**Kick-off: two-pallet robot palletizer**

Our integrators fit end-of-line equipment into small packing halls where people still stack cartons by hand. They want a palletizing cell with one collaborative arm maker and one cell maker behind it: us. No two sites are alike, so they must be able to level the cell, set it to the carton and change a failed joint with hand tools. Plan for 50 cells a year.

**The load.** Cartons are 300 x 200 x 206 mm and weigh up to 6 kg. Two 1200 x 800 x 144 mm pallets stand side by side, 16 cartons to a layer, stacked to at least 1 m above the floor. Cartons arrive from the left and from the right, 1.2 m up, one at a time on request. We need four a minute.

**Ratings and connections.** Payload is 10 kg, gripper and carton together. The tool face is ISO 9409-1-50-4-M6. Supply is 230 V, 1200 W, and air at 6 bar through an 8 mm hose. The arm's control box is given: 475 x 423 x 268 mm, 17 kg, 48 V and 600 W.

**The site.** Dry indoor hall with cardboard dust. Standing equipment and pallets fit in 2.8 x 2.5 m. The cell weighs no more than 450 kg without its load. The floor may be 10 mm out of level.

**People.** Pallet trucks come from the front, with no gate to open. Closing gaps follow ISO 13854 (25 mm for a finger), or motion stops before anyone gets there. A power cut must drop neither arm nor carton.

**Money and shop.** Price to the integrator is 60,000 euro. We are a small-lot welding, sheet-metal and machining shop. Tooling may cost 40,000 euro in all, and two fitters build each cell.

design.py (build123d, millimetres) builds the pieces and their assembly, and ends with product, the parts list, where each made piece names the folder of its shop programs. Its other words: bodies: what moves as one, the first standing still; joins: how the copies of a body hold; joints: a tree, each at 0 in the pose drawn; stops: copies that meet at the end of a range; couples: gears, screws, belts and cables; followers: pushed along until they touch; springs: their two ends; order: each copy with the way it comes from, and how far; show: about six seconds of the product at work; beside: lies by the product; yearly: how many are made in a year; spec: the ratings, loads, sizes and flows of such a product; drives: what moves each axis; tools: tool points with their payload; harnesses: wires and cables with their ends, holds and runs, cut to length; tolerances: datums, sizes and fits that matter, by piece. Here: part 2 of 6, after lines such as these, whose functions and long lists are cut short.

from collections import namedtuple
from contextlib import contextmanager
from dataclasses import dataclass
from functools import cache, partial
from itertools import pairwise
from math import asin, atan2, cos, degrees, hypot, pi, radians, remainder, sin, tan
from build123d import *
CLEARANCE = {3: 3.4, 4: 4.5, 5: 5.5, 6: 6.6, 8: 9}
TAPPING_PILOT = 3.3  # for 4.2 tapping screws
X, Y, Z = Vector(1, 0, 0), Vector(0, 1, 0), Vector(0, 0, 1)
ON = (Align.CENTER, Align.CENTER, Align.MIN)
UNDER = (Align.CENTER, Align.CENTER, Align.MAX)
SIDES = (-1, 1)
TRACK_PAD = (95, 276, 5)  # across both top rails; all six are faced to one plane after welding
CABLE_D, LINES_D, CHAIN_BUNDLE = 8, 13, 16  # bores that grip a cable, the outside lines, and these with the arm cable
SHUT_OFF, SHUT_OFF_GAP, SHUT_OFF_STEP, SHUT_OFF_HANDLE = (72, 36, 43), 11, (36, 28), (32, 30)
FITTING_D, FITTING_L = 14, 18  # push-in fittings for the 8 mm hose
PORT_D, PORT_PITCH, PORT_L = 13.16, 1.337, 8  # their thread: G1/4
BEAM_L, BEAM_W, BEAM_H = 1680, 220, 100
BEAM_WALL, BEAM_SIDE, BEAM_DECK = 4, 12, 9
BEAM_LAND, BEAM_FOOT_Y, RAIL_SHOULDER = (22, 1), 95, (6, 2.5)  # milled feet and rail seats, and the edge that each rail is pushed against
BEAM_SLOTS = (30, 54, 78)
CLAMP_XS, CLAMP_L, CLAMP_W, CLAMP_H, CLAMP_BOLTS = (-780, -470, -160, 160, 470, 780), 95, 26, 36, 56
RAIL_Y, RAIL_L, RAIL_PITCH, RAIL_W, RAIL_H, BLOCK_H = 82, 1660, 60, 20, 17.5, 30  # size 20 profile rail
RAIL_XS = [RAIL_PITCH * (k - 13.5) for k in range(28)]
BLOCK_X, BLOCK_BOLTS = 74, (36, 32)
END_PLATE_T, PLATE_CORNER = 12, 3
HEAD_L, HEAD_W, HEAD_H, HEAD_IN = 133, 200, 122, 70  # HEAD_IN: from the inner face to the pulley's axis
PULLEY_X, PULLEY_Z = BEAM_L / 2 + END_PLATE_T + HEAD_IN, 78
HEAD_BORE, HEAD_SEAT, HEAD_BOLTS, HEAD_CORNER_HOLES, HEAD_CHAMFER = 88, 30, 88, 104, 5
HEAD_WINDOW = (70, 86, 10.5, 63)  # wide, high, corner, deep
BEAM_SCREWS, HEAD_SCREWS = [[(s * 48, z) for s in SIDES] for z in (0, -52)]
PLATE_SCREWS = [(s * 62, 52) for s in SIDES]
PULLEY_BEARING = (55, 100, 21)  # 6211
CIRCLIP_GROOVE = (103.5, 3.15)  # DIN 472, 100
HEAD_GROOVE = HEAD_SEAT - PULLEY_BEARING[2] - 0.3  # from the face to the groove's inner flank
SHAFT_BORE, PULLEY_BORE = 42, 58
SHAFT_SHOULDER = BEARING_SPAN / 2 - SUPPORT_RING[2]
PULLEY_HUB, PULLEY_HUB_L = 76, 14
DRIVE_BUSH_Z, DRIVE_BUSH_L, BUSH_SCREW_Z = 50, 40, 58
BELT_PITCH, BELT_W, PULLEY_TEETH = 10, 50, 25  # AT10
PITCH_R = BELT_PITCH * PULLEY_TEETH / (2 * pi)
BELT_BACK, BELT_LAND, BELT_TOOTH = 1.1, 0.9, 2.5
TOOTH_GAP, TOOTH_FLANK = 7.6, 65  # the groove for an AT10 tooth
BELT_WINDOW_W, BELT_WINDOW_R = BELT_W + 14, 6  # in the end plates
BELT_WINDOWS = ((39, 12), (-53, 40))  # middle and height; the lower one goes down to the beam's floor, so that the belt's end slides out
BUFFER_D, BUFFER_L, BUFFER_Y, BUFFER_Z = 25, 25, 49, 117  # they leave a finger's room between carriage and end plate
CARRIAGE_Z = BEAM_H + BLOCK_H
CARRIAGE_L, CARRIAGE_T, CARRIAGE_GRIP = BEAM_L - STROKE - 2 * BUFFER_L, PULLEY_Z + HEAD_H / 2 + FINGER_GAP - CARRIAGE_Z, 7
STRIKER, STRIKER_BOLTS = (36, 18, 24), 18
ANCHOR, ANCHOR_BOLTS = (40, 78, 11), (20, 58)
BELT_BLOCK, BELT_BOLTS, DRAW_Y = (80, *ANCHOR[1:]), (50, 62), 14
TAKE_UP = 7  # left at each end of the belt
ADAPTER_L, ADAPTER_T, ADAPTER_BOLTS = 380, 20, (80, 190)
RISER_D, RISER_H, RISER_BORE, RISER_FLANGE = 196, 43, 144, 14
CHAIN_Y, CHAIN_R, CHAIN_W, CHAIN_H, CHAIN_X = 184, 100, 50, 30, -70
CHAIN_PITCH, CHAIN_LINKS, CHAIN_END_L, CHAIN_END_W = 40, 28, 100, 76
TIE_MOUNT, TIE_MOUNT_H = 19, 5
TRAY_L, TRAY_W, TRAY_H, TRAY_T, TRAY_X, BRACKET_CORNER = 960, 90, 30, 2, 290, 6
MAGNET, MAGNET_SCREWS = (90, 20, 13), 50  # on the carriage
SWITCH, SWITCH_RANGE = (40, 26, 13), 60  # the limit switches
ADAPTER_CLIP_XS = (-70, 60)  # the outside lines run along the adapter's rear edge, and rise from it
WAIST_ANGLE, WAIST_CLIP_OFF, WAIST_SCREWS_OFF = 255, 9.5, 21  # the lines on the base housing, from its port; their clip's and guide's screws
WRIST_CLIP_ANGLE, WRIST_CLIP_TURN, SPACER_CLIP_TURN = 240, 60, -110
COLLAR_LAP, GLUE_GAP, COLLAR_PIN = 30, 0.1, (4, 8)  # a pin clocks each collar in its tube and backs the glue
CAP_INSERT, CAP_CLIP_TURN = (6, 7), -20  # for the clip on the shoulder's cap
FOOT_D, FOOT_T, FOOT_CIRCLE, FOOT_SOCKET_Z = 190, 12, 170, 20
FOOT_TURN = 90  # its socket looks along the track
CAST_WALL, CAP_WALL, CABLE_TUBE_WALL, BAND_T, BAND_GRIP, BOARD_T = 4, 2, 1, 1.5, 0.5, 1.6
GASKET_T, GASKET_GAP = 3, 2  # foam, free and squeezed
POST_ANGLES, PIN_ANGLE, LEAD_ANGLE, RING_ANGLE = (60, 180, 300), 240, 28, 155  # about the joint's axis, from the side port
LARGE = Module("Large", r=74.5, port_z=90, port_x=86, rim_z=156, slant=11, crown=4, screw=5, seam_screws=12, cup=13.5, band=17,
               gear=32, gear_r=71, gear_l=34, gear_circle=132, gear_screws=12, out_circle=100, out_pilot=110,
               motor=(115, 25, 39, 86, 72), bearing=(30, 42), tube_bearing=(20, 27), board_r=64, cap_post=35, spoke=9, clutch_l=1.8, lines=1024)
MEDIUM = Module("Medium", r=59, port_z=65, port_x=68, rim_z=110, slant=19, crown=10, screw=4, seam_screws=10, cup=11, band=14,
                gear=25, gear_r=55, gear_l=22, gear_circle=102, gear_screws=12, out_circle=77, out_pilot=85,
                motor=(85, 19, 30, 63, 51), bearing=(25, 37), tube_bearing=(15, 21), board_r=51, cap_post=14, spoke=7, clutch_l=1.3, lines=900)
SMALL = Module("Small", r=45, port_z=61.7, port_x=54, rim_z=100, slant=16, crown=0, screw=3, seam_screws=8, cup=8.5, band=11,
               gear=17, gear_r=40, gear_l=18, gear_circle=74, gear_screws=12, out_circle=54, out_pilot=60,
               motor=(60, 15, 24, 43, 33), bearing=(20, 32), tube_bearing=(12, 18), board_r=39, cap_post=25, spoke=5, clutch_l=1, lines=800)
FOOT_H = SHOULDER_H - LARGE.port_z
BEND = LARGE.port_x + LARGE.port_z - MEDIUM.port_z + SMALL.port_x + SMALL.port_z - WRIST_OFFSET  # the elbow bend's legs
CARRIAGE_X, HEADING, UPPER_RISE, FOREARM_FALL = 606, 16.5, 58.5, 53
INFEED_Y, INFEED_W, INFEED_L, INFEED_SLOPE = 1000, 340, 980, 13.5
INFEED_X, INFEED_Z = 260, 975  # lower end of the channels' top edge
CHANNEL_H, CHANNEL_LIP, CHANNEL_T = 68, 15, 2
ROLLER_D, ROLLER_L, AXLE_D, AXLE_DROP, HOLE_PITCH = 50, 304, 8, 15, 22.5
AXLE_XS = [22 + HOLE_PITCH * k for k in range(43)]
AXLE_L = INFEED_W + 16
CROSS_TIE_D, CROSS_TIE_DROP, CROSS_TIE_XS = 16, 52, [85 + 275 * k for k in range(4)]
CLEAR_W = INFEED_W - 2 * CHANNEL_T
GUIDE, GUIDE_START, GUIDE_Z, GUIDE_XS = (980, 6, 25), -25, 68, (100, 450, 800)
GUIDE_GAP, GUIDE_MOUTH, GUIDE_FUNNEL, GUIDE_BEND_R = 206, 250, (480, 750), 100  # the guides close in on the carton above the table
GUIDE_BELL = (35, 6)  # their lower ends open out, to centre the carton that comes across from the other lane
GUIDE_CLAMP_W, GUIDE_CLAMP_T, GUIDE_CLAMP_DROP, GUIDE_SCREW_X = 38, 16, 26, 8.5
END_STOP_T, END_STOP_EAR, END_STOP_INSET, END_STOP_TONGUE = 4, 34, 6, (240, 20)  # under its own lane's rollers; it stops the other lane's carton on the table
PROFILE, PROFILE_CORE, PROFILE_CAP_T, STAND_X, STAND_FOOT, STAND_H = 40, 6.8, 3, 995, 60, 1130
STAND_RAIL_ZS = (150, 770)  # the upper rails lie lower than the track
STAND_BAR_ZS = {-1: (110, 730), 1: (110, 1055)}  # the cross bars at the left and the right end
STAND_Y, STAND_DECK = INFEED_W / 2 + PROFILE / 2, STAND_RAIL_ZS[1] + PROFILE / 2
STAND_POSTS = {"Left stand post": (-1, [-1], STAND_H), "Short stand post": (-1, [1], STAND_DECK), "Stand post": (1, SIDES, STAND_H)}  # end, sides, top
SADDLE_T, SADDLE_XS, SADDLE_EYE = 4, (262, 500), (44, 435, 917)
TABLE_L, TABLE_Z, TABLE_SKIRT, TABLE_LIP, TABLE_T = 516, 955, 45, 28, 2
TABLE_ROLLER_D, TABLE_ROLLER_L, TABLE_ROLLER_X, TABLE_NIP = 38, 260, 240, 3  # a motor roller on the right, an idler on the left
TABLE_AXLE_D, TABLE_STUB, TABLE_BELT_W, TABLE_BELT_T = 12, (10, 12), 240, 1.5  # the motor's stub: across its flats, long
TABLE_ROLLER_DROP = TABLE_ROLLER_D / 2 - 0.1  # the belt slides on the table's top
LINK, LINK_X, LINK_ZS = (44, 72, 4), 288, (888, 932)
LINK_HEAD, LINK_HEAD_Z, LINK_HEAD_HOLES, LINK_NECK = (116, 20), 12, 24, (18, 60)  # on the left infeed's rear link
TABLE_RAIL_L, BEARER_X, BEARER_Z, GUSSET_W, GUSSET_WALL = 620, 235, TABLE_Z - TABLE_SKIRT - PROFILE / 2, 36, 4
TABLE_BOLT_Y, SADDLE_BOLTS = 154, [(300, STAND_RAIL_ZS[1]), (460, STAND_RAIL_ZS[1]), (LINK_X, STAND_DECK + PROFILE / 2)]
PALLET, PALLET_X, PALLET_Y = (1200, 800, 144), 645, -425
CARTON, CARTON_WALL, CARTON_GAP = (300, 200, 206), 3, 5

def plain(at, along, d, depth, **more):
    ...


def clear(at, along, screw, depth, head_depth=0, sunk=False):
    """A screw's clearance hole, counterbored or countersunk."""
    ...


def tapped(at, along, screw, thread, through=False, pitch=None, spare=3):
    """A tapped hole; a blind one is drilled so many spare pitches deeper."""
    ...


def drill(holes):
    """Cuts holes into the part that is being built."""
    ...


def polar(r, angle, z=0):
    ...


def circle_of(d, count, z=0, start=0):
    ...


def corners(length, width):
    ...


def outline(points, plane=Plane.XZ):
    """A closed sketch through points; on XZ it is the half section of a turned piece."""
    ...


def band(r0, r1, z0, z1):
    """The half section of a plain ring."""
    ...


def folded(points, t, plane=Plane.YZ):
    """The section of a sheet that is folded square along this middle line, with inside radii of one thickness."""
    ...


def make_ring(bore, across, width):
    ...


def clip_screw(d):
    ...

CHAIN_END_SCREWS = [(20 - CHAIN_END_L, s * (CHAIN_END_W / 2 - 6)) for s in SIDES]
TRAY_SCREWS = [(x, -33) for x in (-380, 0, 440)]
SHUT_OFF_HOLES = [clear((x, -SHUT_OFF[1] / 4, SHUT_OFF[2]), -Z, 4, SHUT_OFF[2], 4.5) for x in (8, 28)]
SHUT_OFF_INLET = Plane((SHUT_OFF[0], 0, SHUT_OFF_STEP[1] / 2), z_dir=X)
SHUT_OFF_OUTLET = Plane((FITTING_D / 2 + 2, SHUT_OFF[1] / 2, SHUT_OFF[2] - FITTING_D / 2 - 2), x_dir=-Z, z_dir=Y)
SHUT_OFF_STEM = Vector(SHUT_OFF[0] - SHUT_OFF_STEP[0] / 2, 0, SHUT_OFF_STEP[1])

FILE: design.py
def make_elbow_fitting():
    """It stands on its port; the hose leaves toward +x."""
    with BuildPart() as fitting:
        with BuildSketch():
            RegularPolygon(0.7 * FITTING_D, 6)
        extrude(amount=5)
        Cylinder(FITTING_D / 2 + 0.5, 1.5 * FITTING_D + 1, align=ON)
        Cylinder(PORT_D / 2, PORT_L, align=UNDER)
        with BuildSketch(Plane((0, 0, FITTING_D), z_dir=X)):
            Circle(FITTING_D / 2)
        extrude(amount=FITTING_L)
    return fitting.part


def make_shut_off_valve():
    (length, width, height), (step, low) = SHUT_OFF, SHUT_OFF_STEP
    with BuildPart() as valve:
        extrude(outline([(0, 0), (length, 0), (length, low), (length - step, low), (length - step, height), (0, height)]), width / 2, both=True)
        fillet(valve.edges().filter_by(Axis.Y), 1.5)
        with Locations(SHUT_OFF_STEM):
            Cylinder(5, 8, align=ON)
        with Locations(SHUT_OFF_INLET):
            Cylinder(FITTING_D / 2, FITTING_L, align=ON)
        add(SHUT_OFF_OUTLET * make_elbow_fitting())
        drill(SHUT_OFF_HOLES)
    return valve.part


def make_shut_off_handle():
    across, height = SHUT_OFF_HANDLE
    with BuildPart() as handle:
        Cylinder(across / 2, height / 2, align=ON)
        with BuildSketch(Plane.XY.offset(height / 2)):
            SlotOverall(across - 2, 12)
        extrude(amount=height / 2, taper=4)
        fillet(handle.edges().group_by(Axis.Z)[-1], 3)
        drill([plain((0, 0), Z, 10, 8, through=False), plain((5, -6, 0.7 * height), Y, 6.5, 12)])  # for the stem and a padlock
    return handle.part


# ================================================================ Track


def t_slot(plane_width):
    """An 8 mm T-slot that opens on +x of a section this wide."""
    edge = plane_width / 2
    half = [(edge, 4), (edge - 3, 4), (edge - 3, 7), (edge - 8, 7)]
    return half + [(x, -y) for x, y in reversed(half)]


@cache
def beam_section(stock=0):
    """stock: what the die leaves on feet, seats and shoulders."""
    web, inner, (land, relief) = HEAD_SCREWS[-1][0], BEAM_W / 2 - BEAM_SIDE, BEAM_LAND
    floor, edge = relief + BEAM_WALL, RAIL_Y - RAIL_W / 2
    with BuildSketch() as section:
        for y0, y1, z0, z1 in ((BEAM_FOOT_Y - land / 2, BEAM_FOOT_Y + land / 2, -stock, relief), (edge, edge + land, BEAM_H - relief, BEAM_H + stock),
                               (edge - RAIL_SHOULDER[0], edge + stock, BEAM_H - relief, BEAM_H + RAIL_SHOULDER[1])):
            Polygon(*band(y0, y1, z0, z1), align=None)
        mirror(about=Plane.YZ)
        with Locations((0, BEAM_H / 2)):
            RectangleRounded(BEAM_W, BEAM_H - 2 * relief, 3)
            RectangleRounded(2 * web - BEAM_WALL, BEAM_H - 2 * floor, 4, mode=Mode.SUBTRACT)
        with Locations(*[(s * (web + BEAM_WALL / 2 + inner) / 2, (BEAM_H - BEAM_DECK + floor) / 2) for s in SIDES]):
            RectangleRounded(inner - web - BEAM_WALL / 2, BEAM_H - BEAM_DECK - floor, 4, mode=Mode.SUBTRACT)
        with Locations(*[(y, PULLEY_Z + z) for y, z in BEAM_SCREWS + HEAD_SCREWS]):
            Circle(7)
        with Locations(*[Location((0, z), turn) for z in BEAM_SLOTS for turn in (0, 180)]):
            Polygon(*t_slot(BEAM_W), align=None, mode=Mode.SUBTRACT)
    return section.sketch


def beam_holes():
    return ([tapped((x, s * RAIL_Y, BEAM_H), -Z, 5, BEAM_DECK, through=True) for x in RAIL_XS for s in SIDES]
            + [tapped((s * BEAM_L / 2, y, PULLEY_Z + z), -s * X, 6, 18) for s in SIDES for y, z in BEAM_SCREWS + HEAD_SCREWS])


def make_track_beam():
    with BuildPart() as beam:
        extrude(Plane.YZ * beam_section(), BEAM_L / 2, both=True)
        drill(beam_holes())
    return beam.part


CLAMP_SECTION = [(0, 0.3), (CLAMP_W - 5, 0.3), (CLAMP_W - 5, 0), (CLAMP_W, 0), (CLAMP_W, CLAMP_H - 3), (CLAMP_W - 3, CLAMP_H), (0, CLAMP_H),
                 (0, BEAM_SLOTS[0] + 3), (-6, BEAM_SLOTS[0] + 3), (-6, BEAM_SLOTS[0] - 4), (0, BEAM_SLOTS[0] - 4)]
CLAMP_HOLES = [clear((s * CLAMP_BOLTS / 2, CLAMP_W / 2, CLAMP_H), -Z, 6, CLAMP_H, 8) for s in SIDES]


def make_beam_clamp():
    with BuildPart() as clamp:
        extrude(outline(CLAMP_SECTION, Plane.YZ), CLAMP_L / 2, both=True)
        drill(CLAMP_HOLES)
    return clamp.part


def rail_section(play=0):
    half = [(10, 0), (10, 5), (7.3, 8), (7.3, 10.5), (10, 13), (10, 16), (8.5, RAIL_H + play)]
    return outline([(y + play, z) for y, z in half] + [(-y - play, z) for y, z in reversed(half)], Plane.YZ)


def make_profile_rail():
    with BuildPart() as rail:
        extrude(rail_section(), RAIL_L / 2, both=True)
        drill([plain((x, 0, RAIL_H), -Z, 6, RAIL_H, head=9.5, head_depth=8.5) for x in RAIL_XS])
    return rail.part


def make_ball_block():
    with BuildPart() as block:
        with Locations((0, 0, 4.6)):
            Box(50.5, 44, BLOCK_H - 4.6, align=ON)
            Box(77.5, 42, BLOCK_H - 5.6, align=ON)
        extrude(rail_section(0.05), 40, both=True, mode=Mode.SUBTRACT)
        drill([plain((*at, BLOCK_H), -Z, 5, 6, through=False) for at in corners(*BLOCK_BOLTS)])
    return block.part


# In an end plate x runs across the track, y up from the pulley's axis, z toward the carriage.
BUFFER_HOLES = [tapped((s * BUFFER_Y, BUFFER_Z - PULLEY_Z, END_PLATE_T), -Z, 6, END_PLATE_T, through=True) for s in SIDES]
BEAM_SCREW_HOLES = [clear(at, Z, 6, END_PLATE_T, 6.5) for at in BEAM_SCREWS]
PLATE_SCREW_HOLES = [clear((*at, END_PLATE_T), -Z, 6, END_PLATE_T, 6.5) for at in PLATE_SCREWS]
END_PLATE_HOLES = BUFFER_HOLES + [clear((*at, END_PLATE_T), -Z, 6, END_PLATE_T) for at in HEAD_SCREWS] + PLATE_SCREW_HOLES + BEAM_SCREW_HOLES


def make_end_plate():
    with BuildPart() as plate:
        with BuildSketch():
            with Locations((0, -PULLEY_Z)):
                RectangleRounded(HEAD_W, PULLEY_Z + HEAD_H / 2, PLATE_CORNER, align=(Align.CENTER, Align.MIN))
            (upper, slot), (lower, height) = BELT_WINDOWS
            with Locations((0, upper)):
                SlotOverall(BELT_WINDOW_W, slot, mode=Mode.SUBTRACT)
            with Locations((0, lower)):
                RectangleRounded(BELT_WINDOW_W, height, BELT_WINDOW_R, mode=Mode.SUBTRACT)
        extrude(amount=END_PLATE_T)
        drill(END_PLATE_HOLES)
    return plate.part


def head_holes():
    faces = [tapped((x, s * HEAD_W / 2, z), -s * Y, 6, 12) for s in SIDES for square in (HEAD_BOLTS, HEAD_CORNER_HOLES) for x, z in corners(square, square)]
    ways = [plain((HEAD_L - HEAD_IN, y, z), -X, 12, HEAD_L - 18, through=False) for y, z in HEAD_SCREWS]
    return faces + ways + [clear((-HEAD_IN, y, z), X, 6, 18) for y, z in HEAD_SCREWS] + [tapped((-HEAD_IN, y, z), X, 6, 12) for y, z in PLATE_SCREWS]


def make_track_head():
    """About the pulley's axis; +x points away from the beam."""
    with BuildPart() as head:
        with Locations((HEAD_L / 2 - HEAD_IN, 0, 0)):
            Box(HEAD_L, HEAD_W, HEAD_H)
        chamfer(head.edges().filter_by(Axis.Y).group_by(Axis.X)[-1], HEAD_CHAMFER)
        seat, face, floor = PULLEY_BEARING[1] / 2, HEAD_W / 2, HEAD_W / 2 - HEAD_SEAT
        groove, clip = CIRCLIP_GROOVE[0] / 2, face - HEAD_GROOVE
        half = [(HEAD_BORE / 2, floor), (seat, floor), (seat, clip), (groove, clip), (groove, clip + CIRCLIP_GROOVE[1]),
                (seat, clip + CIRCLIP_GROOVE[1]), (seat, face - 0.5), (seat + 0.5, face), (0, face)]
        revolve(outline(half + [(r, -y) for r, y in reversed(half)], Plane.XY), Axis.Y, mode=Mode.SUBTRACT)
        with BuildSketch(Plane.YZ.offset(-HEAD_IN)):
            RectangleRounded(*HEAD_WINDOW[:3])
        extrude(amount=HEAD_WINDOW[3], mode=Mode.SUBTRACT)
        drill(head_holes())
    return head.part


def pulley_shaft_section():
    journal, seat, bore = PULLEY_BEARING[0] / 2 + 0.005, PULLEY_BORE / 2 + 0.045, SHAFT_BORE / 2
    shoulder, end, collar = SHAFT_SHOULDER, HEAD_W / 2 - 5, BELT_W / 2 + 3
    return [(bore + 1, -end), (journal - 1, -end), (journal, 1 - end), (journal, -shoulder), (seat, -shoulder), (seat, -collar - 6),
            (seat + 2, -collar - 6), (seat + 2, -collar), (seat, -collar), (seat, shoulder - 0.5), (seat - 0.3, shoulder), (journal, shoulder),
            (journal, end - 1), (journal - 1, end), (bore + 1, end), (bore, end - 1), (bore, 1 - end)]


PULLEY_SHAFT_HOLES = [tapped((-PULLEY_BORE / 2, 0, BUSH_SCREW_Z), X, 6, (PULLEY_BORE - SHAFT_BORE) / 2, through=True)]
PULLEY_HOLES = [plain(polar(PULLEY_HUB / 2, a, BELT_W / 2 + 3 + PULLEY_HUB_L / 2), -polar(1, a), 6, (PULLEY_HUB - PULLEY_BORE) / 2) for a in (0, 90)]


def make_pulley_shaft():
    with BuildPart() as shaft:
        revolve(outline(pulley_shaft_section()), Axis.Z)
        drill(PULLEY_SHAFT_HOLES)
    return shaft.part


def make_timing_pulley():
    r = PITCH_R - BELT_LAND
    with BuildPart() as pulley:
        with BuildSketch():
            Circle(r)
            with PolarLocations(r - 1.2, PULLEY_TEETH):
                Trapezoid(TOOTH_GAP, 3, TOOTH_FLANK, rotation=90, mode=Mode.SUBTRACT)
        extrude(amount=BELT_W / 2 + 1, both=True)
        with Locations(*[(0, 0, s * (BELT_W / 2 + 2)) for s in SIDES]):
            Cylinder(r + 3, 2)
        with Locations((0, 0, BELT_W / 2 + 3)):
            Cylinder(PULLEY_HUB / 2, PULLEY_HUB_L, align=ON)
        Hole(PULLEY_BORE / 2)
        drill(PULLEY_HOLES)
    return pulley.part


def make_timing_belt():
    with BuildPart() as belt:  # an open length with its ends in the belt clamps, drawn closed and without teeth
        with BuildSketch(Plane.XZ):
            SlotCenterToCenter(2 * PULLEY_X, 2 * (PITCH_R + BELT_BACK))
            SlotCenterToCenter(2 * PULLEY_X, 2 * (PITCH_R - BELT_LAND), mode=Mode.SUBTRACT)
        extrude(amount=BELT_W / 2, both=True)
    return belt.part


def make_circlip():
    r, back, lug, eye, gap = CIRCLIP_GROOVE[0] / 2, 8.4, 9.2, 3.5, 12  # DIN 472, 100 x 3
    turn = degrees(asin((gap / 2 + eye) / (r - lug + eye)))
    with BuildPart() as clip:
        with BuildSketch() as flat:
            Circle(r + back)
            with Locations((0, -0.2 * back)):
                Circle(r - 0.8 * back, mode=Mode.SUBTRACT)
            with Locations(Rot(0, 0, turn) * Pos(-gap / 4, -r)):
                Rectangle(2 * eye + gap / 2, 2 * lug)
            mirror(about=Plane.YZ)
            Circle(r, mode=Mode.INTERSECT)
            Rectangle(gap, 2 * r, align=(Align.CENTER, Align.MAX), mode=Mode.SUBTRACT)
            fillet(flat.vertices(), 0.2 * back)
            with Locations(*[polar(r - lug + eye, s * turn - 90) for s in SIDES]):
                Circle(eye / 2, mode=Mode.SUBTRACT)
        extrude(amount=3)
    return clip.part


def make_buffer():
    with BuildPart() as buffer:
        Cylinder(BUFFER_D / 2, BUFFER_L, align=ON)
        Cylinder(3, 10, align=UNDER)
    return buffer.part


STRIKER_X = CARRIAGE_L / 2 - STRIKER[0] / 2
STRIKER_SPOTS, BLOCK_SPOTS = corners(2 * STRIKER_X, 2 * BUFFER_Y), corners(2 * BLOCK_X, 2 * RAIL_Y)
STRIKER_HOLES = [tapped((s * STRIKER_BOLTS / 2, 0), -Z, 6, 12) for s in SIDES]
BLOCK_HOLES = [clear((a + x, b + y, CARRIAGE_T), -Z, 5, CARRIAGE_T, CARRIAGE_T - CARRIAGE_GRIP) for a, b in BLOCK_SPOTS for x, y in corners(*BLOCK_BOLTS)]
UNDERSIDE_HOLES = [clear(Vector(at) + Z * CARRIAGE_T, -Z, 6, CARRIAGE_T, CARRIAGE_T - CARRIAGE_GRIP)
                   for at in corners(*ANCHOR_BOLTS) + [h.at + spot for spot in STRIKER_SPOTS for h in STRIKER_HOLES]]
MAGNET_HOLES = [tapped((s * MAGNET_SCREWS / 2, BEAM_W / 2, MAGNET[1] / 2), -Y, 4, 9) for s in SIDES]
CARRIAGE_HOLES = BLOCK_HOLES + UNDERSIDE_HOLES + [tapped((*at, CARRIAGE_T), -Z, 8, 18) for at in corners(*ADAPTER_BOLTS)] + MAGNET_HOLES


def make_carriage_plate():
    with BuildPart() as plate:
        Box(CARRIAGE_L, BEAM_W, CARRIAGE_T, align=ON)
        fillet(plate.edges().filter_by(Axis.Z), PLATE_CORNER)
        drill(CARRIAGE_HOLES)
    return plate.part


def make_striker():
    with BuildPart() as striker:
        Box(*STRIKER, align=UNDER)
        drill(STRIKER_HOLES)
    return striker.part


ANCHOR_HOLES = ([tapped(at, -Z, 6, ANCHOR[2], through=True) for at in corners(*ANCHOR_BOLTS)]
                + [tapped((a * ANCHOR[0] / 2, b * DRAW_Y, -ANCHOR[2] / 2), -a * X, 6, ANCHOR[0] / 2, through=True) for a in SIDES for b in SIDES])


def make_belt_anchor():
    with BuildPart() as anchor:
        Box(*ANCHOR, align=UNDER)
        drill(ANCHOR_HOLES)
    return anchor.part


# Two screws draw each belt block toward the anchor and a third locks it; all are turned from the carriage's end, where the block comes out.
BELT_BLOCK_X, LOCK_THREAD = (ANCHOR[0] + BELT_BLOCK[0]) / 2 + TAKE_UP, 15
BELT_CLAMP_HOLES = [clear(at, -Z, 6, BELT_BLOCK[2], 6.5) for at in corners(*BELT_BOLTS)]
DRAW_HOLES = [clear((a * BELT_BLOCK[0] / 2, b * DRAW_Y, -BELT_BLOCK[2] / 2), -a * X, 6, BELT_BLOCK[0] / 2) for a in SIDES for b in SIDES]
LOCK_HOLES = [clear((BELT_BLOCK[0] / 2, 0, -BELT_BLOCK[2] / 2), -X, 6, BELT_BLOCK[0] - LOCK_THREAD)._replace(through=False),
              tapped((-BELT_BLOCK[0] / 2, 0, -BELT_BLOCK[2] / 2), X, 6, LOCK_THREAD, through=True)]
BELT_BLOCK_HOLES = BELT_CLAMP_HOLES + DRAW_HOLES + LOCK_HOLES


def make_belt_block():
    with BuildPart() as block:
        Box(*BELT_BLOCK, align=UNDER)
        drill(BELT_BLOCK_HOLES)
    return block.part


def make_belt_clamp():
    with BuildPart() as clamp:
        Box(*BELT_BLOCK[:2], 14, align=UNDER)
        Box(BELT_BLOCK[0], BELT_W + 1, 2.1, align=UNDER, mode=Mode.SUBTRACT)
        with BuildSketch(Plane.XZ):
            with Locations((0, -2.1 - BELT_TOOTH / 2)):
                with GridLocations(BELT_PITCH, 1, BELT_BLOCK[0] // BELT_PITCH, 1):
                    Trapezoid(TOOTH_GAP, BELT_TOOTH, TOOTH_FLANK, rotation=180)
        extrude(amount=(BELT_W + 1) / 2, both=True, mode=Mode.SUBTRACT)
        with Locations(*corners(*BELT_BOLTS)):
            Hole(3)
    return clamp.part


BRACKET_X = CHAIN_X - CHAIN_END_L + 30
BRACKET_SCREWS = [(BRACKET_X + s * 18, 90) for s in SIDES]
ADAPTER_CLIP_HOLES = [tapped((x, BEAM_W / 2, ADAPTER_T / 2), -Y, 5, 8) for x in ADAPTER_CLIP_XS]


def adapter_holes():
    holes = [clear((*at, ADAPTER_T), -Z, 8, ADAPTER_T, 9) for at in corners(*ADAPTER_BOLTS)]
    holes += [tapped(at, -Z, 8, ADAPTER_T, through=True) for at in circle_of(FOOT_CIRCLE, 8, ADAPTER_T, 22.5)]
    return holes + [tapped((*at, ADAPTER_T), -Z, 6, ADAPTER_T, through=True) for at in BRACKET_SCREWS] + ADAPTER_CLIP_HOLES


def make_adapter_plate():
    with BuildPart() as plate:
        Box(ADAPTER_L, BEAM_W, ADAPTER_T, align=ON)
        fillet(plate.edges().filter_by(Axis.Z), PLATE_CORNER)
        drill(adapter_holes())
    return plate.part


RISER_SECTION = [(RISER_BORE / 2, 0), (RISER_D / 2 - 1, 0), (RISER_D / 2, 1), (RISER_D / 2, RISER_H - 1), (RISER_D / 2 - 1, RISER_H), (RISER_BORE / 2, RISER_H)]


def riser_holes():
    return ([clear(at, -Z, 8, RISER_H, RISER_H - RISER_FLANGE) for at in circle_of(FOOT_CIRCLE, 8, RISER_H, 22.5)]
            + [tapped(at, -Z, 8, 20) for at in circle_of(FOOT_CIRCLE, 4, RISER_H, 45)]
            + [plain(at, -Z, 8, 13, through=False, ream=True) for at in circle_of(FOOT_CIRCLE, 2, RISER_H, FOOT_TURN)])


def make_riser():
    with BuildPart() as riser:
        revolve(outline(RISER_SECTION), Axis.Z)
        drill(riser_holes())
    return riser.part


def make_switch_magnet():
    with BuildPart() as magnet:
        with BuildSketch():
            RectangleRounded(*MAGNET[:2], 4)
            with GridLocations(MAGNET_SCREWS, 1, 2, 1):
                Circle(CLEARANCE[4] / 2, mode=Mode.SUBTRACT)
        extrude(amount=MAGNET[2])
    return magnet.part


def make_limit_switch():
    with BuildPart() as switch:
        Box(*SWITCH, align=ON)
        Box(30, 7.8, 0.8, align=UNDER)  # key in the slot
        Hole(CLEARANCE[6] / 2)
    return switch.part

def make_gearhead():
    """z runs from the head's face to the servo's."""
    with BuildPart() as case:
        with BuildSketch():
            RectangleRounded(115, 115, 8)
        extrude(amount=10)
        Cylinder(40, 75, align=ON)
        with Locations((0, 0, 75)):
            Box(70, 70, 35, align=ON)
        revolve(outline([(0, 0), (10.05, 0), (10.05, 20), (30.1, 20), (30.1, 60), (12.1, 60), (12.1, 107), (25.05, 107), (25.05, 110), (0, 110)]), Axis.Z, mode=Mode.SUBTRACT)
        drill([clear((*at, 0), Z, 6, 10) for at in corners(HEAD_BOLTS, HEAD_BOLTS)] + [plain(at, -Z, 5, 12, through=False) for at in circle_of(70, 4, 110, 45)])
    return case.part


def make_gearhead_output():
    with BuildPart() as carrier:
        revolve(outline([(0, -40), (10, -40), (10, 20.1), (30, 20.1), (30, 59.9), (0, 59.9)]), Axis.Z)
        with Locations((9.5, 0, -24)):
            Box(6, 6, 25)  # DIN 6885 key
    return carrier.part


def make_gearhead_sun():
    with BuildPart() as sun:
        add(make_seated_ring(14, 24, 46))
        Box(9.3, 5, 100, align=(Align.MIN, Align.CENTER, Align.CENTER), mode=Mode.SUBTRACT)
    return sun.part


DRIVE_KEYWAY = (6.02, 12.8)  # DIN 6885 for a 20 mm shaft
DRIVE_BUSH_SECTION = [(10.02, 0), (SHAFT_BORE / 2 - 0.52, 0), (SHAFT_BORE / 2 - 0.02, 1), (SHAFT_BORE / 2 - 0.02, DRIVE_BUSH_L),
                      (10.52, DRIVE_BUSH_L), (10.02, DRIVE_BUSH_L - 0.5)]
# A bonded sliding fit, which doesn't swell the journal round it; the set screw stands in this hole as a cross pin.
DRIVE_BUSH_HOLES = [plain((-SHAFT_BORE / 2, 0, BUSH_SCREW_Z - DRIVE_BUSH_Z), X, 6.2, 5, through=False)]


def make_drive_bush():
    with BuildPart() as bush:
        revolve(outline(DRIVE_BUSH_SECTION), Axis.Z)
        Box(DRIVE_KEYWAY[1], DRIVE_KEYWAY[0], DRIVE_BUSH_L, align=(Align.MIN, Align.CENTER, Align.MIN), mode=Mode.SUBTRACT)
        drill(DRIVE_BUSH_HOLES)
    return bush.part


def make_servo():
    with BuildPart() as servo:
        Box(60, 60, 135, align=ON)
        chamfer(servo.edges().filter_by(Axis.Z), 18)
        Box(60, 60, 8, align=ON)
        Cylinder(25, 3, align=UNDER)
        revolve(outline([(0, -3), (7.05, -3), (7.05, 15), (16.1, 15), (16.1, 90), (0, 90)]), Axis.Z, mode=Mode.SUBTRACT)
        drill([clear(at, Z, 5, 7) for at in circle_of(70, 4, 0, 45)])
    return servo.part


def make_servo_rotor():
    with BuildPart() as rotor:
        revolve(outline([(0, -30), (7, -30), (7, 15.1), (16, 15.1), (16, 89.9), (0, 89.9)]), Axis.Z)
        with Locations((6.5, 0, -18)):
            Box(5, 5, 20)  # DIN 6885 key
    return rotor.part


CHAIN_LOW = 4 + CHAIN_H / 2 - TRACK_PAD[2]  # middle of the chain's lower run
SHELF_Z = CHAIN_LOW + 2 * CHAIN_R - CHAIN_H / 2 - 2 - (CARRIAGE_Z + CARRIAGE_T + ADAPTER_T)


def make_chain_tray():
    with BuildPart() as tray:
        w, t = (TRAY_W - TRAY_T) / 2, TRAY_T
        extrude(folded([(-w, TRAY_H), (-w, t / 2), (w, t / 2), (w, TRAY_H)], t), TRAY_L / 2, both=True)
        drill([clear(at, Z, 4, t) for at in TRAY_SCREWS + [(CHAIN_X - TRAY_X + x, y) for x, y in CHAIN_END_SCREWS]])
    return tray.part


CHAIN_BRACKET_HOLES = ([clear((*at, SHELF_Z), -Z, 6, SHELF_Z) for at in BRACKET_SCREWS]
                       + [tapped((CHAIN_X + x, CHAIN_Y + y, SHELF_Z), -Z, 4, SHELF_Z, through=True) for x, y in CHAIN_END_SCREWS])


def make_chain_bracket():
    near, far = 75, CHAIN_Y + CHAIN_END_W / 2 + 3
    with BuildPart() as bracket:
        with BuildSketch():
            with Locations((BRACKET_X, (near + far) / 2)):
                RectangleRounded(60, far - near, BRACKET_CORNER)
        extrude(amount=SHELF_Z)
        drill(CHAIN_BRACKET_HOLES)
    return bracket.part


def make_chain_end():
    """The chain's end link, with its strain relief; the chain leaves toward +x."""
    with BuildPart() as end:
        with Locations((-CHAIN_END_L / 2, 0, -1)):
            Box(CHAIN_END_L, CHAIN_W, CHAIN_H + 2)
        with Locations((20 - CHAIN_END_L, 0, -1)):
            Box(40, CHAIN_END_W, CHAIN_H + 2)
        drill([plain((0, 0, 0), -X, CHAIN_BUNDLE, CHAIN_END_L)] + [clear((*at, CHAIN_H / 2), -Z, 4, CHAIN_H + 2, 4) for at in CHAIN_END_SCREWS])
    return end.part


def make_energy_chain():
    """From its fixed end round the bend to the carriage; the links are drawn as one piece"""
    bend = (CHAIN_PITCH * CHAIN_LINKS - pi * CHAIN_R + CARRIAGE_X) / 2
    with BuildPart() as chain:
        with BuildLine(Plane.XZ) as path:
            Line((0, 0), (bend, 0))
            CenterArc((bend, CHAIN_R), CHAIN_R, -90, 180)
            Line((bend, 2 * CHAIN_R), (CARRIAGE_X, 2 * CHAIN_R))
        with BuildSketch(Plane.YZ):
            Rectangle(CHAIN_W, CHAIN_H)
            Rectangle(CHAIN_W - 12, CHAIN_H - 6, mode=Mode.SUBTRACT)
        sweep()
        line, shares = path.wire(), [(k + 0.5) / CHAIN_LINKS for k in range(CHAIN_LINKS)]
        with Locations(*[Plane(line @ t, x_dir=line % t, z_dir=Y) for t in shares]):
            Box(CHAIN_PITCH - 16, 2 * CHAIN_H, CHAIN_W - 13, mode=Mode.SUBTRACT)  # between the cross bars
            with Locations(*[(0, 0, s * CHAIN_W / 2) for s in SIDES]):
                Cylinder(5, 3, mode=Mode.SUBTRACT)  # pivots
    return chain.part


def make_tie_mount():
    """The cable lies along x on its bridge."""
    with BuildPart() as mount:
        Box(TIE_MOUNT, TIE_MOUNT, 1.5, align=ON)
        Box(10, 5, TIE_MOUNT_H, align=ON)
        with Locations((0, 0, 1.5)):
            Box(6, TIE_MOUNT, 2.2, align=ON, mode=Mode.SUBTRACT)
    return mount.part


# ================================================================ Infeeds


@cache
def profile_section(cells=1):
    rise = (cells - 1) * PROFILE / 2
    slots = [Location((0, k * PROFILE - rise), turn) for k in range(cells) for turn in (0, 180)] + [Location((0, s * rise), s * 90) for s in SIDES]
    with BuildSketch() as section:
        RectangleRounded(PROFILE, cells * PROFILE, 4)
        with Locations(*slots):
            Polygon(*t_slot(PROFILE), align=None, mode=Mode.SUBTRACT)
            Polygon((12, 7), (8, 3), (8, -3), (12, -7), align=None, mode=Mode.SUBTRACT)
        with GridLocations(27, 27 + 2 * rise, 2, 2):
            RectangleRounded(8, 8, 2, mode=Mode.SUBTRACT)
        with GridLocations(1, PROFILE, 1, cells):
            Circle(PROFILE_CORE / 2, mode=Mode.SUBTRACT)
        if cells > 1:
            RectangleRounded(35, 21, 2, mode=Mode.SUBTRACT)
    return section.sketch


def end_taps(length, depth=20):
    return [tapped((s * length / 2, 0, 0), -s * X, 8, depth) for s in SIDES]


def stand_post(end, sides, top):
    length, middle = top - STAND_FOOT, (top + STAND_FOOT) / 2
    return 1, length, (end_taps(length, 24)[:1] + [clear((z - middle, 0, PROFILE / 2), -Z, 8, PROFILE) for z in STAND_RAIL_ZS]
                       + [clear((z - middle, PROFILE / 2, 0), -Y, 8, PROFILE) for z in STAND_BAR_ZS[end]])


STAND_RAIL_L, BEARER_L = 2 * STAND_X - PROFILE, INFEED_W + 2 * PROFILE
PROFILES = {  # cells, length along x, holes
    **{name: stand_post(*sizes) for name, sizes in STAND_POSTS.items()},
    "Stand rail": (1, STAND_RAIL_L, end_taps(STAND_RAIL_L, 24)),
    "Stand cross bar": (1, INFEED_W, end_taps(INFEED_W, 24)),
    "Table rail": (2, TABLE_RAIL_L, []),
    "Table bearer": (1, BEARER_L, [clear((s * TABLE_BOLT_Y, 0, -PROFILE / 2), Z, 6, PROFILE) for s in SIDES]),
}


def make_profile(name):
    cells, length, holes = PROFILES[name]
    with BuildPart() as profile:
        extrude(Plane.YZ * profile_section(cells), length / 2, both=True)
        if holes:
            drill(holes)
    return profile.part


def make_profile_cap():
    with BuildPart() as cap:
        with BuildSketch():
            RectangleRounded(PROFILE, PROFILE, 4)
        extrude(amount=PROFILE_CAP_T)
        chamfer(cap.edges().group_by(Axis.Z)[-1], 1)
        Cylinder(PROFILE_CORE / 2, 10, align=UNDER)  # its ribs are drawn as squeezed
    return cap.part


GUSSET_HOLES = [clear((PROFILE / 2, 0, GUSSET_WALL), -Z, 6, GUSSET_WALL), clear((GUSSET_WALL, 0, PROFILE / 2), -X, 6, GUSSET_WALL)]
GUSSET_PEG = Plane((GUSSET_WALL, 0, GUSSET_WALL), z_dir=X + Z)


def make_gusset():
    """Its legs lie along x and z, between two three-cornered cheeks; the corner takes the cover's peg."""
    leg, t = PROFILE - 2, GUSSET_WALL
    with BuildPart() as gusset:
        extrude(outline([(0, 0), (leg, 0), (leg, t), (t, leg), (0, leg)]), GUSSET_W / 2, both=True)
        extrude(outline([(3 * t, t), (PROFILE, t), (PROFILE, PROFILE), (t, PROFILE), (t, 3 * t)]), GUSSET_W / 2 - t, both=True, mode=Mode.SUBTRACT)
        with Locations(GUSSET_PEG):
            Cylinder(t / 2, leg / 2, align=ON, mode=Mode.SUBTRACT)
        drill(GUSSET_HOLES)
    return gusset.part


def make_gusset_cover():
    leg, t = PROFILE - 2, GUSSET_WALL
    with BuildPart() as cover:
        extrude(outline([(leg, t), (leg + 1.5, t + 1.5), (t + 1.5, leg + 1.5), (t, leg)]), GUSSET_W / 2, both=True)
        with BuildSketch(GUSSET_PEG.offset(1)):
            Circle(t / 2)
        extrude(until=Until.NEXT)
    return cover.part


def on_slope(x, z):
    """A point of the side view, along and above the channel's top edge."""
    spot = Vector(x - INFEED_X, z - INFEED_Z).rotate(Axis.Z, -INFEED_SLOPE)
    return spot.X, spot.Y


POST_BOLT = (STAND_X, INFEED_Z + (STAND_X - INFEED_X) * tan(radians(INFEED_SLOPE)) - 48)


def make_channel(hand):
    """The web's outer face lies on y = 0; the lips point to the side that hand gives."""
    t = CHANNEL_T
    with BuildPart() as channel:
        line = [(CHANNEL_LIP, -t / 2), (t / 2, -t / 2), (t / 2, t / 2 - CHANNEL_H), (CHANNEL_LIP, t / 2 - CHANNEL_H)]
        extrude(folded(line, t), INFEED_L, dir=X)
        if hand < 0:
            mirror(about=Plane.XZ, mode=Mode.REPLACE)
        drill([plain((x, 0, -AXLE_DROP), hand * Y, AXLE_D + 0.3, t) for x in AXLE_XS] + [clear((x, 0, -CROSS_TIE_DROP), hand * Y, 6, t) for x in CROSS_TIE_XS])
        drill([clear((x + s * GUIDE_SCREW_X, 0, -GUIDE_CLAMP_DROP), hand * Y, 5, t) for x in GUIDE_XS for s in SIDES])
        drill([clear((x, 0, z), hand * Y, 6, t) for x, z in (on_slope(*POST_BOLT), on_slope(LINK_X, LINK_ZS[1]))])
    return channel.part


def make_roller():
    with BuildPart() as roller:
        Cylinder(ROLLER_D / 2, ROLLER_L)
        fillet(roller.edges().filter_by(GeomType.CIRCLE), 3)
        Hole(AXLE_D / 2 + 0.05)
    return roller.part


def make_roller_axle():
    with BuildPart() as axle:
        Cylinder(AXLE_D / 2, AXLE_L)
        chamfer(axle.edges().filter_by(GeomType.CIRCLE), 0.8)
        gap = (CLEAR_W - ROLLER_L) / 2
        with Locations(*[(0, 0, s * (ROLLER_L / 2 + gap / 2 + 0.1)) for s in SIDES]):
            Cylinder(6, gap - 0.2)
    return axle.part


CROSS_TIE_HOLES = [tapped((s * CLEAR_W / 2, 0, 0), -s * X, 6, 16) for s in SIDES]


def make_cross_tie():
    with BuildPart() as tie:
        Cylinder(CROSS_TIE_D / 2, CLEAR_W, rotation=(0, 90, 0))
        drill(CROSS_TIE_HOLES)
    return tie.part


CARTON_SENSOR, CARTON_SENSOR_AT = (20, 50, 14), (0, 20 - INFEED_W / 2)
END_STOP_HOLES = ([tapped((x, s * CLEAR_W / 2, z), -s * Y, screw, END_STOP_T, through=True)
                   for s in SIDES for screw, (x, z) in ((8, (AXLE_XS[0], -AXLE_DROP)), (6, on_slope(LINK_X, LINK_ZS[1])))]
                  + [tapped((0, s * (CARTON_SENSOR[1] / 2 + 8), -AXLE_DROP), -X, 4, END_STOP_T, through=True) for s in SIDES])


def make_end_stop():
    """Its ears lie between the channels' lower ends; its tongue ends level with their top edges, 10 under the rollers and 17 above the table's belt."""
    t, w = END_STOP_T, (CLEAR_W - END_STOP_T) / 2
    with BuildPart() as stop:
        line = [(END_STOP_EAR, -w), (-t / 2, -w), (-t / 2, w), (END_STOP_EAR, w)]
        extrude(folded(line, t, Plane.XY.offset(END_STOP_INSET - CHANNEL_H)), CHANNEL_H - 2 * END_STOP_INSET, dir=Z)
        with BuildSketch(Plane.YZ):
            RectangleRounded(*END_STOP_TONGUE, 5, align=(Align.CENTER, Align.MAX))
        extrude(amount=-t)
        drill(END_STOP_HOLES)
    return stop.part


GUIDE_FLARE = (GUIDE_MOUTH - GUIDE_GAP) / 2
GUIDE_LINE = [(GUIDE_START, GUIDE_BELL[1]), (GUIDE_START + GUIDE_BELL[0], 0), (GUIDE_FUNNEL[0], 0), (GUIDE_FUNNEL[1], GUIDE_FLARE), (GUIDE_START + GUIDE[0], GUIDE_FLARE)]
GUIDE_HOLES = [tapped((x, GUIDE_FLARE * (x > GUIDE_FUNNEL[1]) - GUIDE[1] / 2, 0), Y, 8, GUIDE[1], through=True) for x in GUIDE_XS]


def make_side_guide():
    """+y points away from the carton."""
    with BuildPart() as guide:
        with BuildLine():
            line = FilletPolyline(*GUIDE_LINE, radius=GUIDE_BEND_R)
        with BuildSketch(Plane(line @ 0, x_dir=Z.cross(line % 0), z_dir=line % 0)):
            RectangleRounded(*GUIDE[1:], 1)
        sweep()
        drill(GUIDE_HOLES)
    return guide.part


GUIDE_CLAMP_ZS = (-GUIDE_CLAMP_DROP - 12, GUIDE_Z + 13)


def rooted_boss(r, height, root):
    """A drafted boss that runs into its wall with a radius."""
    with BuildPart() as boss:
        with BuildSketch(Plane.XZ) as side:
            Polygon((0, -1), (r + 2 * root, -1), (r + 2 * root, 0), (r, 0), (r - height * tan(radians(0.6)), height), (0, height), align=None)
            fillet(side.vertices().sort_by_distance((r, 0, 0))[0], root)
        revolve(axis=Axis.Z)
    return boss.part


def make_guide_clamp():
    """A flat wall with three ribs, two screw bosses and an eye for the guide's stud; the mould opens along y."""
    (low, top), wall, bosses = GUIDE_CLAMP_ZS, 3, [(s * GUIDE_SCREW_X, -GUIDE_CLAMP_DROP) for s in SIDES]
    with BuildPart() as pockets:
        with BuildSketch(Plane.XZ.offset(GUIDE_CLAMP_T)):
            with Locations(*[(s * GUIDE_SCREW_X, (low + top) / 2) for s in SIDES]):
                RectangleRounded((GUIDE_CLAMP_W - 3 * wall - 1) / 2, top - low - 2 * wall - 1, 2)
        extrude(amount=wall - GUIDE_CLAMP_T, taper=0.6)
        fillet(pockets.edges().group_by(Axis.Y)[-1], wall / 2)
        for (x, z), r in [(at, 5) for at in bosses] + [((0, GUIDE_Z), 7.5)]:
            add(Plane((x, -wall, z), x_dir=Z, z_dir=-Y) * rooted_boss(r, GUIDE_CLAMP_T - wall, wall / 2), mode=Mode.SUBTRACT)
    with BuildPart() as clamp:
        with BuildSketch(Plane.XZ):
            with Locations((0, (low + top) / 2)):
                RectangleRounded(GUIDE_CLAMP_W, top - low, 5)
        extrude(amount=GUIDE_CLAMP_T, taper=0.6)
        add(pockets.part, mode=Mode.SUBTRACT)
        with BuildSketch(Plane.XZ):
            with Locations(*bosses):
                Circle(1.85)
            with Locations((0, GUIDE_Z)):
                Circle(4.2)
        extrude(amount=GUIDE_CLAMP_T, taper=-0.6, mode=Mode.SUBTRACT)
    return clamp.part


SADDLE_HOLES = [tapped((LINK_X, LINK_ZS[0], SADDLE_T / 2), -Z, 6, SADDLE_T, through=True)]


def make_saddle():
    """Ties the table rail to the upper rail, and carries the channel's lower end; y is the height."""
    def under(x):
        return INFEED_Z + (x - INFEED_X) * tan(radians(INFEED_SLOPE)) - CHANNEL_H / cos(radians(INFEED_SLOPE))

    (near, far), low = SADDLE_XS, STAND_DECK - PROFILE
    with BuildPart() as saddle:
        extrude(outline([(near, low), (far, low), (far, under(far)), (near, under(near))], Plane.XY), SADDLE_T / 2, both=True)
        fillet(saddle.edges().filter_by(Axis.Z), 3)
        with Locations(SADDLE_EYE[1:]):
            Hole(SADDLE_EYE[0] / 2)
        with Locations(*SADDLE_BOLTS):
            Hole(CLEARANCE[6] / 2)
        drill(SADDLE_HOLES)
    return saddle.part


def make_infeed_link():
    with BuildPart() as link:
        with BuildSketch():
            RectangleRounded(*LINK[:2], 12)
            with GridLocations(1, LINK_ZS[1] - LINK_ZS[0], 1, 2):
                Circle(3.5, mode=Mode.SUBTRACT)
        extrude(amount=LINK[2])
    return link.part


def make_headed_link():
    with BuildPart() as link:
        add(make_infeed_link())
        with BuildSketch():
            with Locations(Location((INFEED_X - LINK_X, INFEED_Z - sum(LINK_ZS) / 2), INFEED_SLOPE)):
                with Locations((3, LINK_HEAD_Z)):
                    Rectangle(*LINK_NECK, align=(Align.CENTER, Align.MAX))
                with Locations((0, LINK_HEAD_Z)):
                    SlotOverall(*LINK_HEAD)
                    with GridLocations(LINK_HEAD_HOLES, 1, 2, 1):
                        Circle(CLEARANCE[6] / 2, mode=Mode.SUBTRACT)
        extrude(amount=LINK[2])
    return link.part


def make_pick_table():
    """The belt's bed: the rollers stand between its skirts, and its lips lie on the bearers."""
    w, t, drop = INFEED_W / 2 + TABLE_T / 2, TABLE_T, -TABLE_ROLLER_DROP
    half = [(w + t / 2 - TABLE_LIP, t / 2 - TABLE_SKIRT), (w, t / 2 - TABLE_SKIRT), (w, -t / 2)]
    beyond = TABLE_L / 2 - TABLE_ROLLER_X
    with BuildPart() as table:
        extrude(folded(half + [(-y, z) for y, z in reversed(half)], t), TABLE_L / 2, both=True)
        with BuildSketch():
            with GridLocations(TABLE_L, 1, 2, 1):
                RectangleRounded(2 * (beyond + TABLE_ROLLER_D / 4 + TABLE_NIP), TABLE_ROLLER_L + 2 * TABLE_NIP, TABLE_NIP)
        extrude(amount=-t, mode=Mode.SUBTRACT)
        with BuildSketch(Plane.XZ):  # the slot that keeps the motor's axle from turning
            with Locations((TABLE_L / 2, drop)):
                RectangleRounded(2 * beyond + TABLE_AXLE_D, TABLE_STUB[0] + 0.2, 2)
        extrude(amount=-w - t, mode=Mode.SUBTRACT)
        drill([clear((a * TABLE_ROLLER_X, b * INFEED_W / 2, drop), b * Y, 6, t) for a, b in TABLE_AXLE_SCREWS])
        drill([clear((*at, -TABLE_SKIRT), Z, 6, t) for at in corners(2 * BEARER_X, 2 * TABLE_BOLT_Y)])
        drill([plain(Vector(CARTON_SENSOR_AT) + X * s * (CARTON_SENSOR[1] / 2 + 8), -Z, TAPPING_PILOT, t) for s in SIDES])
    return table.part


TABLE_AXLE_SCREWS = [(-1, -1), (1, -1), (-1, 1)]  # end and side; the fourth place is the motor's stub


def table_axle_holes(motor):
    return [tapped(Z * s * INFEED_W / 2, -s * Z, 6, 15) for s in SIDES[:1 if motor else 2]]


def make_table_axle(motor):
    with BuildPart() as axle:
        Cylinder(TABLE_AXLE_D / 2, INFEED_W)
        with Locations(*[(0, 0, s * (TABLE_ROLLER_L / 2 + 2.1)) for s in SIDES]):
            Cylinder(TABLE_AXLE_D / 2 + 3, 4)
        if motor:
            with BuildSketch(Plane.XY.offset(INFEED_W / 2)):
                Circle(TABLE_AXLE_D / 2)
                Rectangle(2 * TABLE_AXLE_D, TABLE_STUB[0], mode=Mode.INTERSECT)
            extrude(amount=TABLE_STUB[1])
        drill(table_axle_holes(motor))
    return axle.part


def make_table_roller():
    with BuildPart() as roller:  # its crown, which keeps the belt in the middle, is left off
        Cylinder(TABLE_ROLLER_D / 2, TABLE_ROLLER_L)
        chamfer(roller.edges().filter_by(GeomType.CIRCLE), 1)
        Hole(TABLE_AXLE_D / 2 + 0.05)
    return roller.part


def make_table_belt():
    with BuildPart() as belt:
        with BuildSketch(Plane.XZ):
            SlotCenterToCenter(2 * TABLE_ROLLER_X, TABLE_ROLLER_D + 2 * TABLE_BELT_T)
            SlotCenterToCenter(2 * TABLE_ROLLER_X, TABLE_ROLLER_D, mode=Mode.SUBTRACT)
        extrude(amount=TABLE_BELT_W / 2, both=True)
    return belt.part


# ================================================================ Load


def make_pallet(*boards):
    length, width, height = PALLET
    gap = (width - sum(boards)) / (len(boards) - 1)
    with BuildPart() as pallet:
        with GridLocations(1, width / 2 - 50, 1, 3):
            Box(length, 100, 22, align=ON)
        with GridLocations(length / 2 - 60, width / 2 - 50, 3, 3):
            Box(120, 100, height - 44, align=ON)
        with Locations((0, 0, height - 44)):
            with GridLocations(length / 2 - 60, 1, 3, 1):
                Box(120, width, 22, align=ON)
        for k, board in enumerate(boards):
            with Locations((0, sum(boards[:k]) + k * gap + (board - width) / 2, height)):
                Box(length, board, 22, align=UNDER)
    return pallet.part


def make_carton():
    with BuildPart() as carton:
        Box(*CARTON, align=ON)
        chamfer(carton.edges(), 2)
        with Locations((0, 0, CARTON_WALL)):
            Box(*[size - 2 * CARTON_WALL for size in CARTON], align=ON, mode=Mode.SUBTRACT)
            Box(CARTON[0] - 2 * CARTON_WALL, 1, CARTON[2], align=ON, mode=Mode.SUBTRACT)  # where the flaps meet
    return carton.part


# ================================================================ Arm: skin


def port(s):
    """The seam at a housing's side port; z points out."""
    return Plane((s.port_x, 0, s.port_z), x_dir=Z, z_dir=X)


def rim(s, lift=0):
    """The slanted parting between housing and cap."""
    return Plane((0, 0, s.rim_z), x_dir=(cos(radians(s.slant)), 0, sin(radians(s.slant))),
                 z_dir=(-sin(radians(s.slant)), 0, cos(radians(s.slant)))).offset(lift)


def seam_angles(s):
    """The screw ring of a seam; the locating screw stands off the pitch, so the seam closes one way only."""
    return [360 * (k + 0.5) / s.seam_screws + 6 * (k == 0) for k in range(s.seam_screws)]


def spigot_holes(s, seam=Plane.XY):
    spots = [(seam.from_local_coords(polar(s.spigot_r, a, s.cup / 2)), seam.from_local_coords((0, 0, s.cup / 2))) for a in seam_angles(s)]
    return [tapped(at, (middle - at).normalized(), s.screw, s.spigot_r - s.throat_r, through=True) for at, middle in spots]


def cup_holes(s):
    return [clear(polar(s.port_r, a, s.cup / 2), -polar(1, a), s.screw, s.screw, sunk=True) for a in seam_angles(s)]


def spigot_side(s):
    """A spigot's half section, from its shoulder round to its bore."""
    r = s.spigot_r - 0.04
    return [(r, 0), (r, s.spigot_l - 0.5), (r - 0.5, s.spigot_l), (s.throat_r, s.spigot_l)]


def cup_side(s):
    """A cup's half section, from its floor round to its outside."""
    return [(s.spigot_r, s.cup), (s.spigot_r, 0.5), (s.spigot_r + 0.5, 0), (s.port_r, 0)]


@cache
def housing_skin(s):
    """Barrel and side port, blended, before the ends are trimmed."""
    with BuildPart() as skin:
        Cylinder(s.r, s.length + 10, rotation=(0, 0, 180), align=ON)
        with BuildSketch(port(s)):
            Circle(s.port_r)
        extrude(amount=-s.port_x)
        fillet([e for e in skin.edges() if e.geom_type == GeomType.BSPLINE], 5)
    return skin.part


@cache
def housing_room(s):
    """The cored room behind the gear seat and inside the side port."""
    with BuildPart() as room:
        wide, step = s.port_r - CAST_WALL - 0.5, s.port_r - s.throat_r
        revolve(outline([(0, -s.port_x), (wide, -s.port_x), (wide, -step), (s.throat_r, -CAST_WALL), (s.throat_r, s.cup), (0, s.cup)],
                        Plane(port(s).origin, x_dir=Z, z_dir=Y)), Axis(port(s).origin, X))
        Cylinder(s.r, s.room_z, rotation=(0, 0, 180), align=ON, mode=Mode.SUBTRACT)
        with BuildSketch(Plane.XZ) as barrel:
            Polygon(*band(CAST_WALL - s.r, 0, s.room_z, s.length + 10), align=None)
            fillet(barrel.vertices().sort_by_distance((-s.r, s.room_z, 0))[0], 2)
        revolve(axis=Axis.Z)
    return room.part


def gear_spots(s, z):
    return circle_of(s.gear_circle, s.gear_screws, z, 180 / s.gear_screws)


def barrel_holes(s):
    """Blind holes in the thick ring behind the gear's seat: for the outside lines' clip, then for their guide"""
    rows = {LARGE: [(WAIST_ANGLE - WAIST_CLIP_OFF, 5, 8), *[(WAIST_ANGLE + side * WAIST_SCREWS_OFF, 4, 8) for side in SIDES]], SMALL: [(WRIST_CLIP_ANGLE, 5, 7.7)]}
    spare = 1.5 if s is SMALL else 3  # the small ring is thin and stays shut: its hole takes a bottoming tap
    return [tapped(polar(s.r, angle, (s.seat_z + s.room_z) / 2), polar(-1, angle), screw, length, spare=spare) for angle, screw, length in rows.get(s, [])]


def housing_holes(s):
    return [tapped(at, Z, s.screw, s.room_z + 1 - s.seat_z, through=True) for at in gear_spots(s, s.seat_z)] + spigot_holes(s, port(s)) + barrel_holes(s)


def make_housing(s):
    with BuildPart() as housing:
        add(housing_skin(s))
        split(bisect_by=rim(s), keep=Keep.BOTTOM)
        split(bisect_by=Plane.XY.offset(s.mouth_z))
        revolve(outline([(s.throat_r, 0), *spigot_side(s)], Plane(port(s).origin, x_dir=Z, z_dir=Y)), Axis(port(s).origin, X))
        add(housing_room(s), mode=Mode.SUBTRACT)
        bore = s.gear_r + 0.05
        revolve(outline([(0, s.mouth_z), (s.seal_r + 0.5, s.mouth_z), (s.seal_r, s.mouth_z + 0.5), (s.seal_r, s.seal_z), (bore, s.seal_z), (bore, s.seat_z),
                         (s.neck_r, s.seat_z), (s.neck_r, s.room_z), (0, s.room_z)]), Axis.Z, mode=Mode.SUBTRACT)
        drill(housing_holes(s))
    return housing.part


def crown(s, wall=0):
    """The cap's sloping top."""
    return Plane.XY.offset(s.length - wall).rotated((0, -s.crown, 0))


def cap_dome(s, wall=0):
    """The cap as a solid: a skirt, a round shoulder and a sloping top."""
    with BuildPart() as dome:
        Cylinder(s.r - wall, s.length + 20, rotation=(0, 0, 180), align=ON)
        split(bisect_by=crown(s, wall), keep=Keep.BOTTOM)
        fillet(dome.faces().sort_by(Axis.Z)[-1].edges(), 7 - wall)
    return dome.part


def post_spots(s, z=0):
    return [polar(s.post_r, a, z) for a in POST_ANGLES]


def make_cap(s):
    with BuildPart() as room:
        add(cap_dome(s, CAP_WALL))
        with Locations(*post_spots(s, s.post_z)):
            Cylinder(5, 30, align=ON, mode=Mode.SUBTRACT)  # screw bosses
    with BuildPart() as cap:
        Cylinder(s.r + 1.5, s.length, align=ON)  # bead along the rim
        split(bisect_by=rim(s, GASKET_GAP + 2.3), keep=Keep.BOTTOM)
        add(cap_dome(s))
        add(room.part, mode=Mode.SUBTRACT)
        split(bisect_by=rim(s, GASKET_GAP))
        drill([plain(at, -Z, CLEARANCE[3], 20, head=6.6, head_depth=18) for at in post_spots(s, s.post_z + 20)])
    return cap.part


CAP_CLIP = crown(LARGE).location * Rot(0, 0, CAP_CLIP_TURN)
CAP_BOSS = Plane(CAP_CLIP * Pos(0, clip_screw(LINES_D)))


def make_shoulder_cap():
    """A large cap with a boss inside, for the insert that the hose clip is screwed to."""
    with BuildPart() as cap:
        add(make_cap(LARGE))
        with BuildSketch(CAP_BOSS.offset(-1)):
            Circle(15)
        extrude(amount=-CAP_INSERT[1] - 3, taper=40)
        drill([plain(CAP_BOSS.origin, -CAP_BOSS.z_dir, CAP_INSERT[0], CAP_INSERT[1] + 2, through=False)])
    return cap.part


def make_cap_gasket(s):
    with BuildPart() as gasket:
        with BuildSketch():
            for r, mode in ((s.r, Mode.ADD), (s.r - CAST_WALL, Mode.SUBTRACT)):
                Ellipse(r / cos(radians(s.slant)), r, mode=mode)
        extrude(amount=GASKET_T)
    return gasket.part


def make_seam_band(s):
    return make_ring(2 * (s.port_r - BAND_GRIP), 2 * (s.port_r + BAND_T), s.band)


BEND_SEAMS = (Plane.XY, Plane((BEND, 0, -BEND), x_dir=Z, z_dir=X))


def bend_body(r):
    """A quarter turn of round section between the elbow bend's two seams."""
    with BuildPart() as body:
        with BuildSketch():
            Circle(r)
        revolve(axis=Axis((BEND, 0, 0), -Y), revolution_arc=90)
    return body.part


def bend_holes():
    return [h for seam in BEND_SEAMS for h in spigot_holes(MEDIUM, seam)]


@cache
def bend_room():
    with BuildPart() as room:
        add(bend_body(MEDIUM.port_r - CAST_WALL))
        for seam in BEND_SEAMS:
            split(bisect_by=seam.offset(-CAST_WALL), keep=Keep.BOTTOM)
        for seam in BEND_SEAMS:
            with BuildSketch(seam.offset(-CAST_WALL - 3)):
                Circle(MEDIUM.throat_r)
            extrude(amount=MEDIUM.cup + CAST_WALL + 3)
    return room.part


def make_elbow_bend():
    with BuildPart() as bend:
        add(bend_body(MEDIUM.port_r))
        for seam in BEND_SEAMS:
            revolve(outline([(MEDIUM.throat_r, 0), *spigot_side(MEDIUM)], Plane(seam.origin, seam.x_dir, -seam.y_dir)), Axis(seam.origin, seam.z_dir))
        add(bend_room(), mode=Mode.SUBTRACT)
        drill(bend_holes())
    return bend.part


def collar_section(s, tube, length):
    r, lap = tube[0] / 2, tube[0] / 2 - tube[1] - GLUE_GAP
    bore, end = lap - 3, length + COLLAR_LAP
    inside = [(bore, length - 4), (s.spigot_r - 2, s.band), (s.spigot_r - 2, s.cup)] if s.port_r - r > 5 else [(bore, s.cup)]
    return [*cup_side(s), (s.port_r, s.band + 4), (r, length - 2), (r, length), (lap, length), (lap, end - 1), (lap - 0.6, end), (bore, end), *inside]


def collar_holes(s, tube, length, angle):
    return cup_holes(s) + [plain(polar(tube[0] / 2 - tube[1], angle, length + COLLAR_LAP / 2), -polar(1, angle), COLLAR_PIN[0], 4)]


def make_collar(s, tube, length, angle):
    with BuildPart() as collar:
        revolve(outline(collar_section(s, tube, length)), Axis.Z)
        drill(collar_holes(s, tube, length, angle))
    return collar.part


def arm_tube_holes(tube, length, angle):
    return [plain(polar(tube[0] / 2, angle, z), -polar(1, angle), COLLAR_PIN[0] + 0.2, tube[1]) for z in (COLLAR_LAP / 2, length - COLLAR_LAP / 2)]


def make_arm_tube(tube, length, angle):
    with BuildPart() as pipe:
        add(make_ring(tube[0] - 2 * tube[1], tube[0], length))
        drill(arm_tube_holes(tube, length, angle))
    return pipe.part


FOOT_SECTION = [(LARGE.throat_r, -FOOT_H), (FOOT_D / 2 - 1, -FOOT_H), (FOOT_D / 2, 1 - FOOT_H), (FOOT_D / 2, FOOT_T - FOOT_H),
                (LARGE.r + 3, -3), (LARGE.r, 0), *spigot_side(LARGE)]
FOOT_SOCKET = Plane((0, LARGE.r, FOOT_SOCKET_Z - FOOT_H), x_dir=X, z_dir=Y)
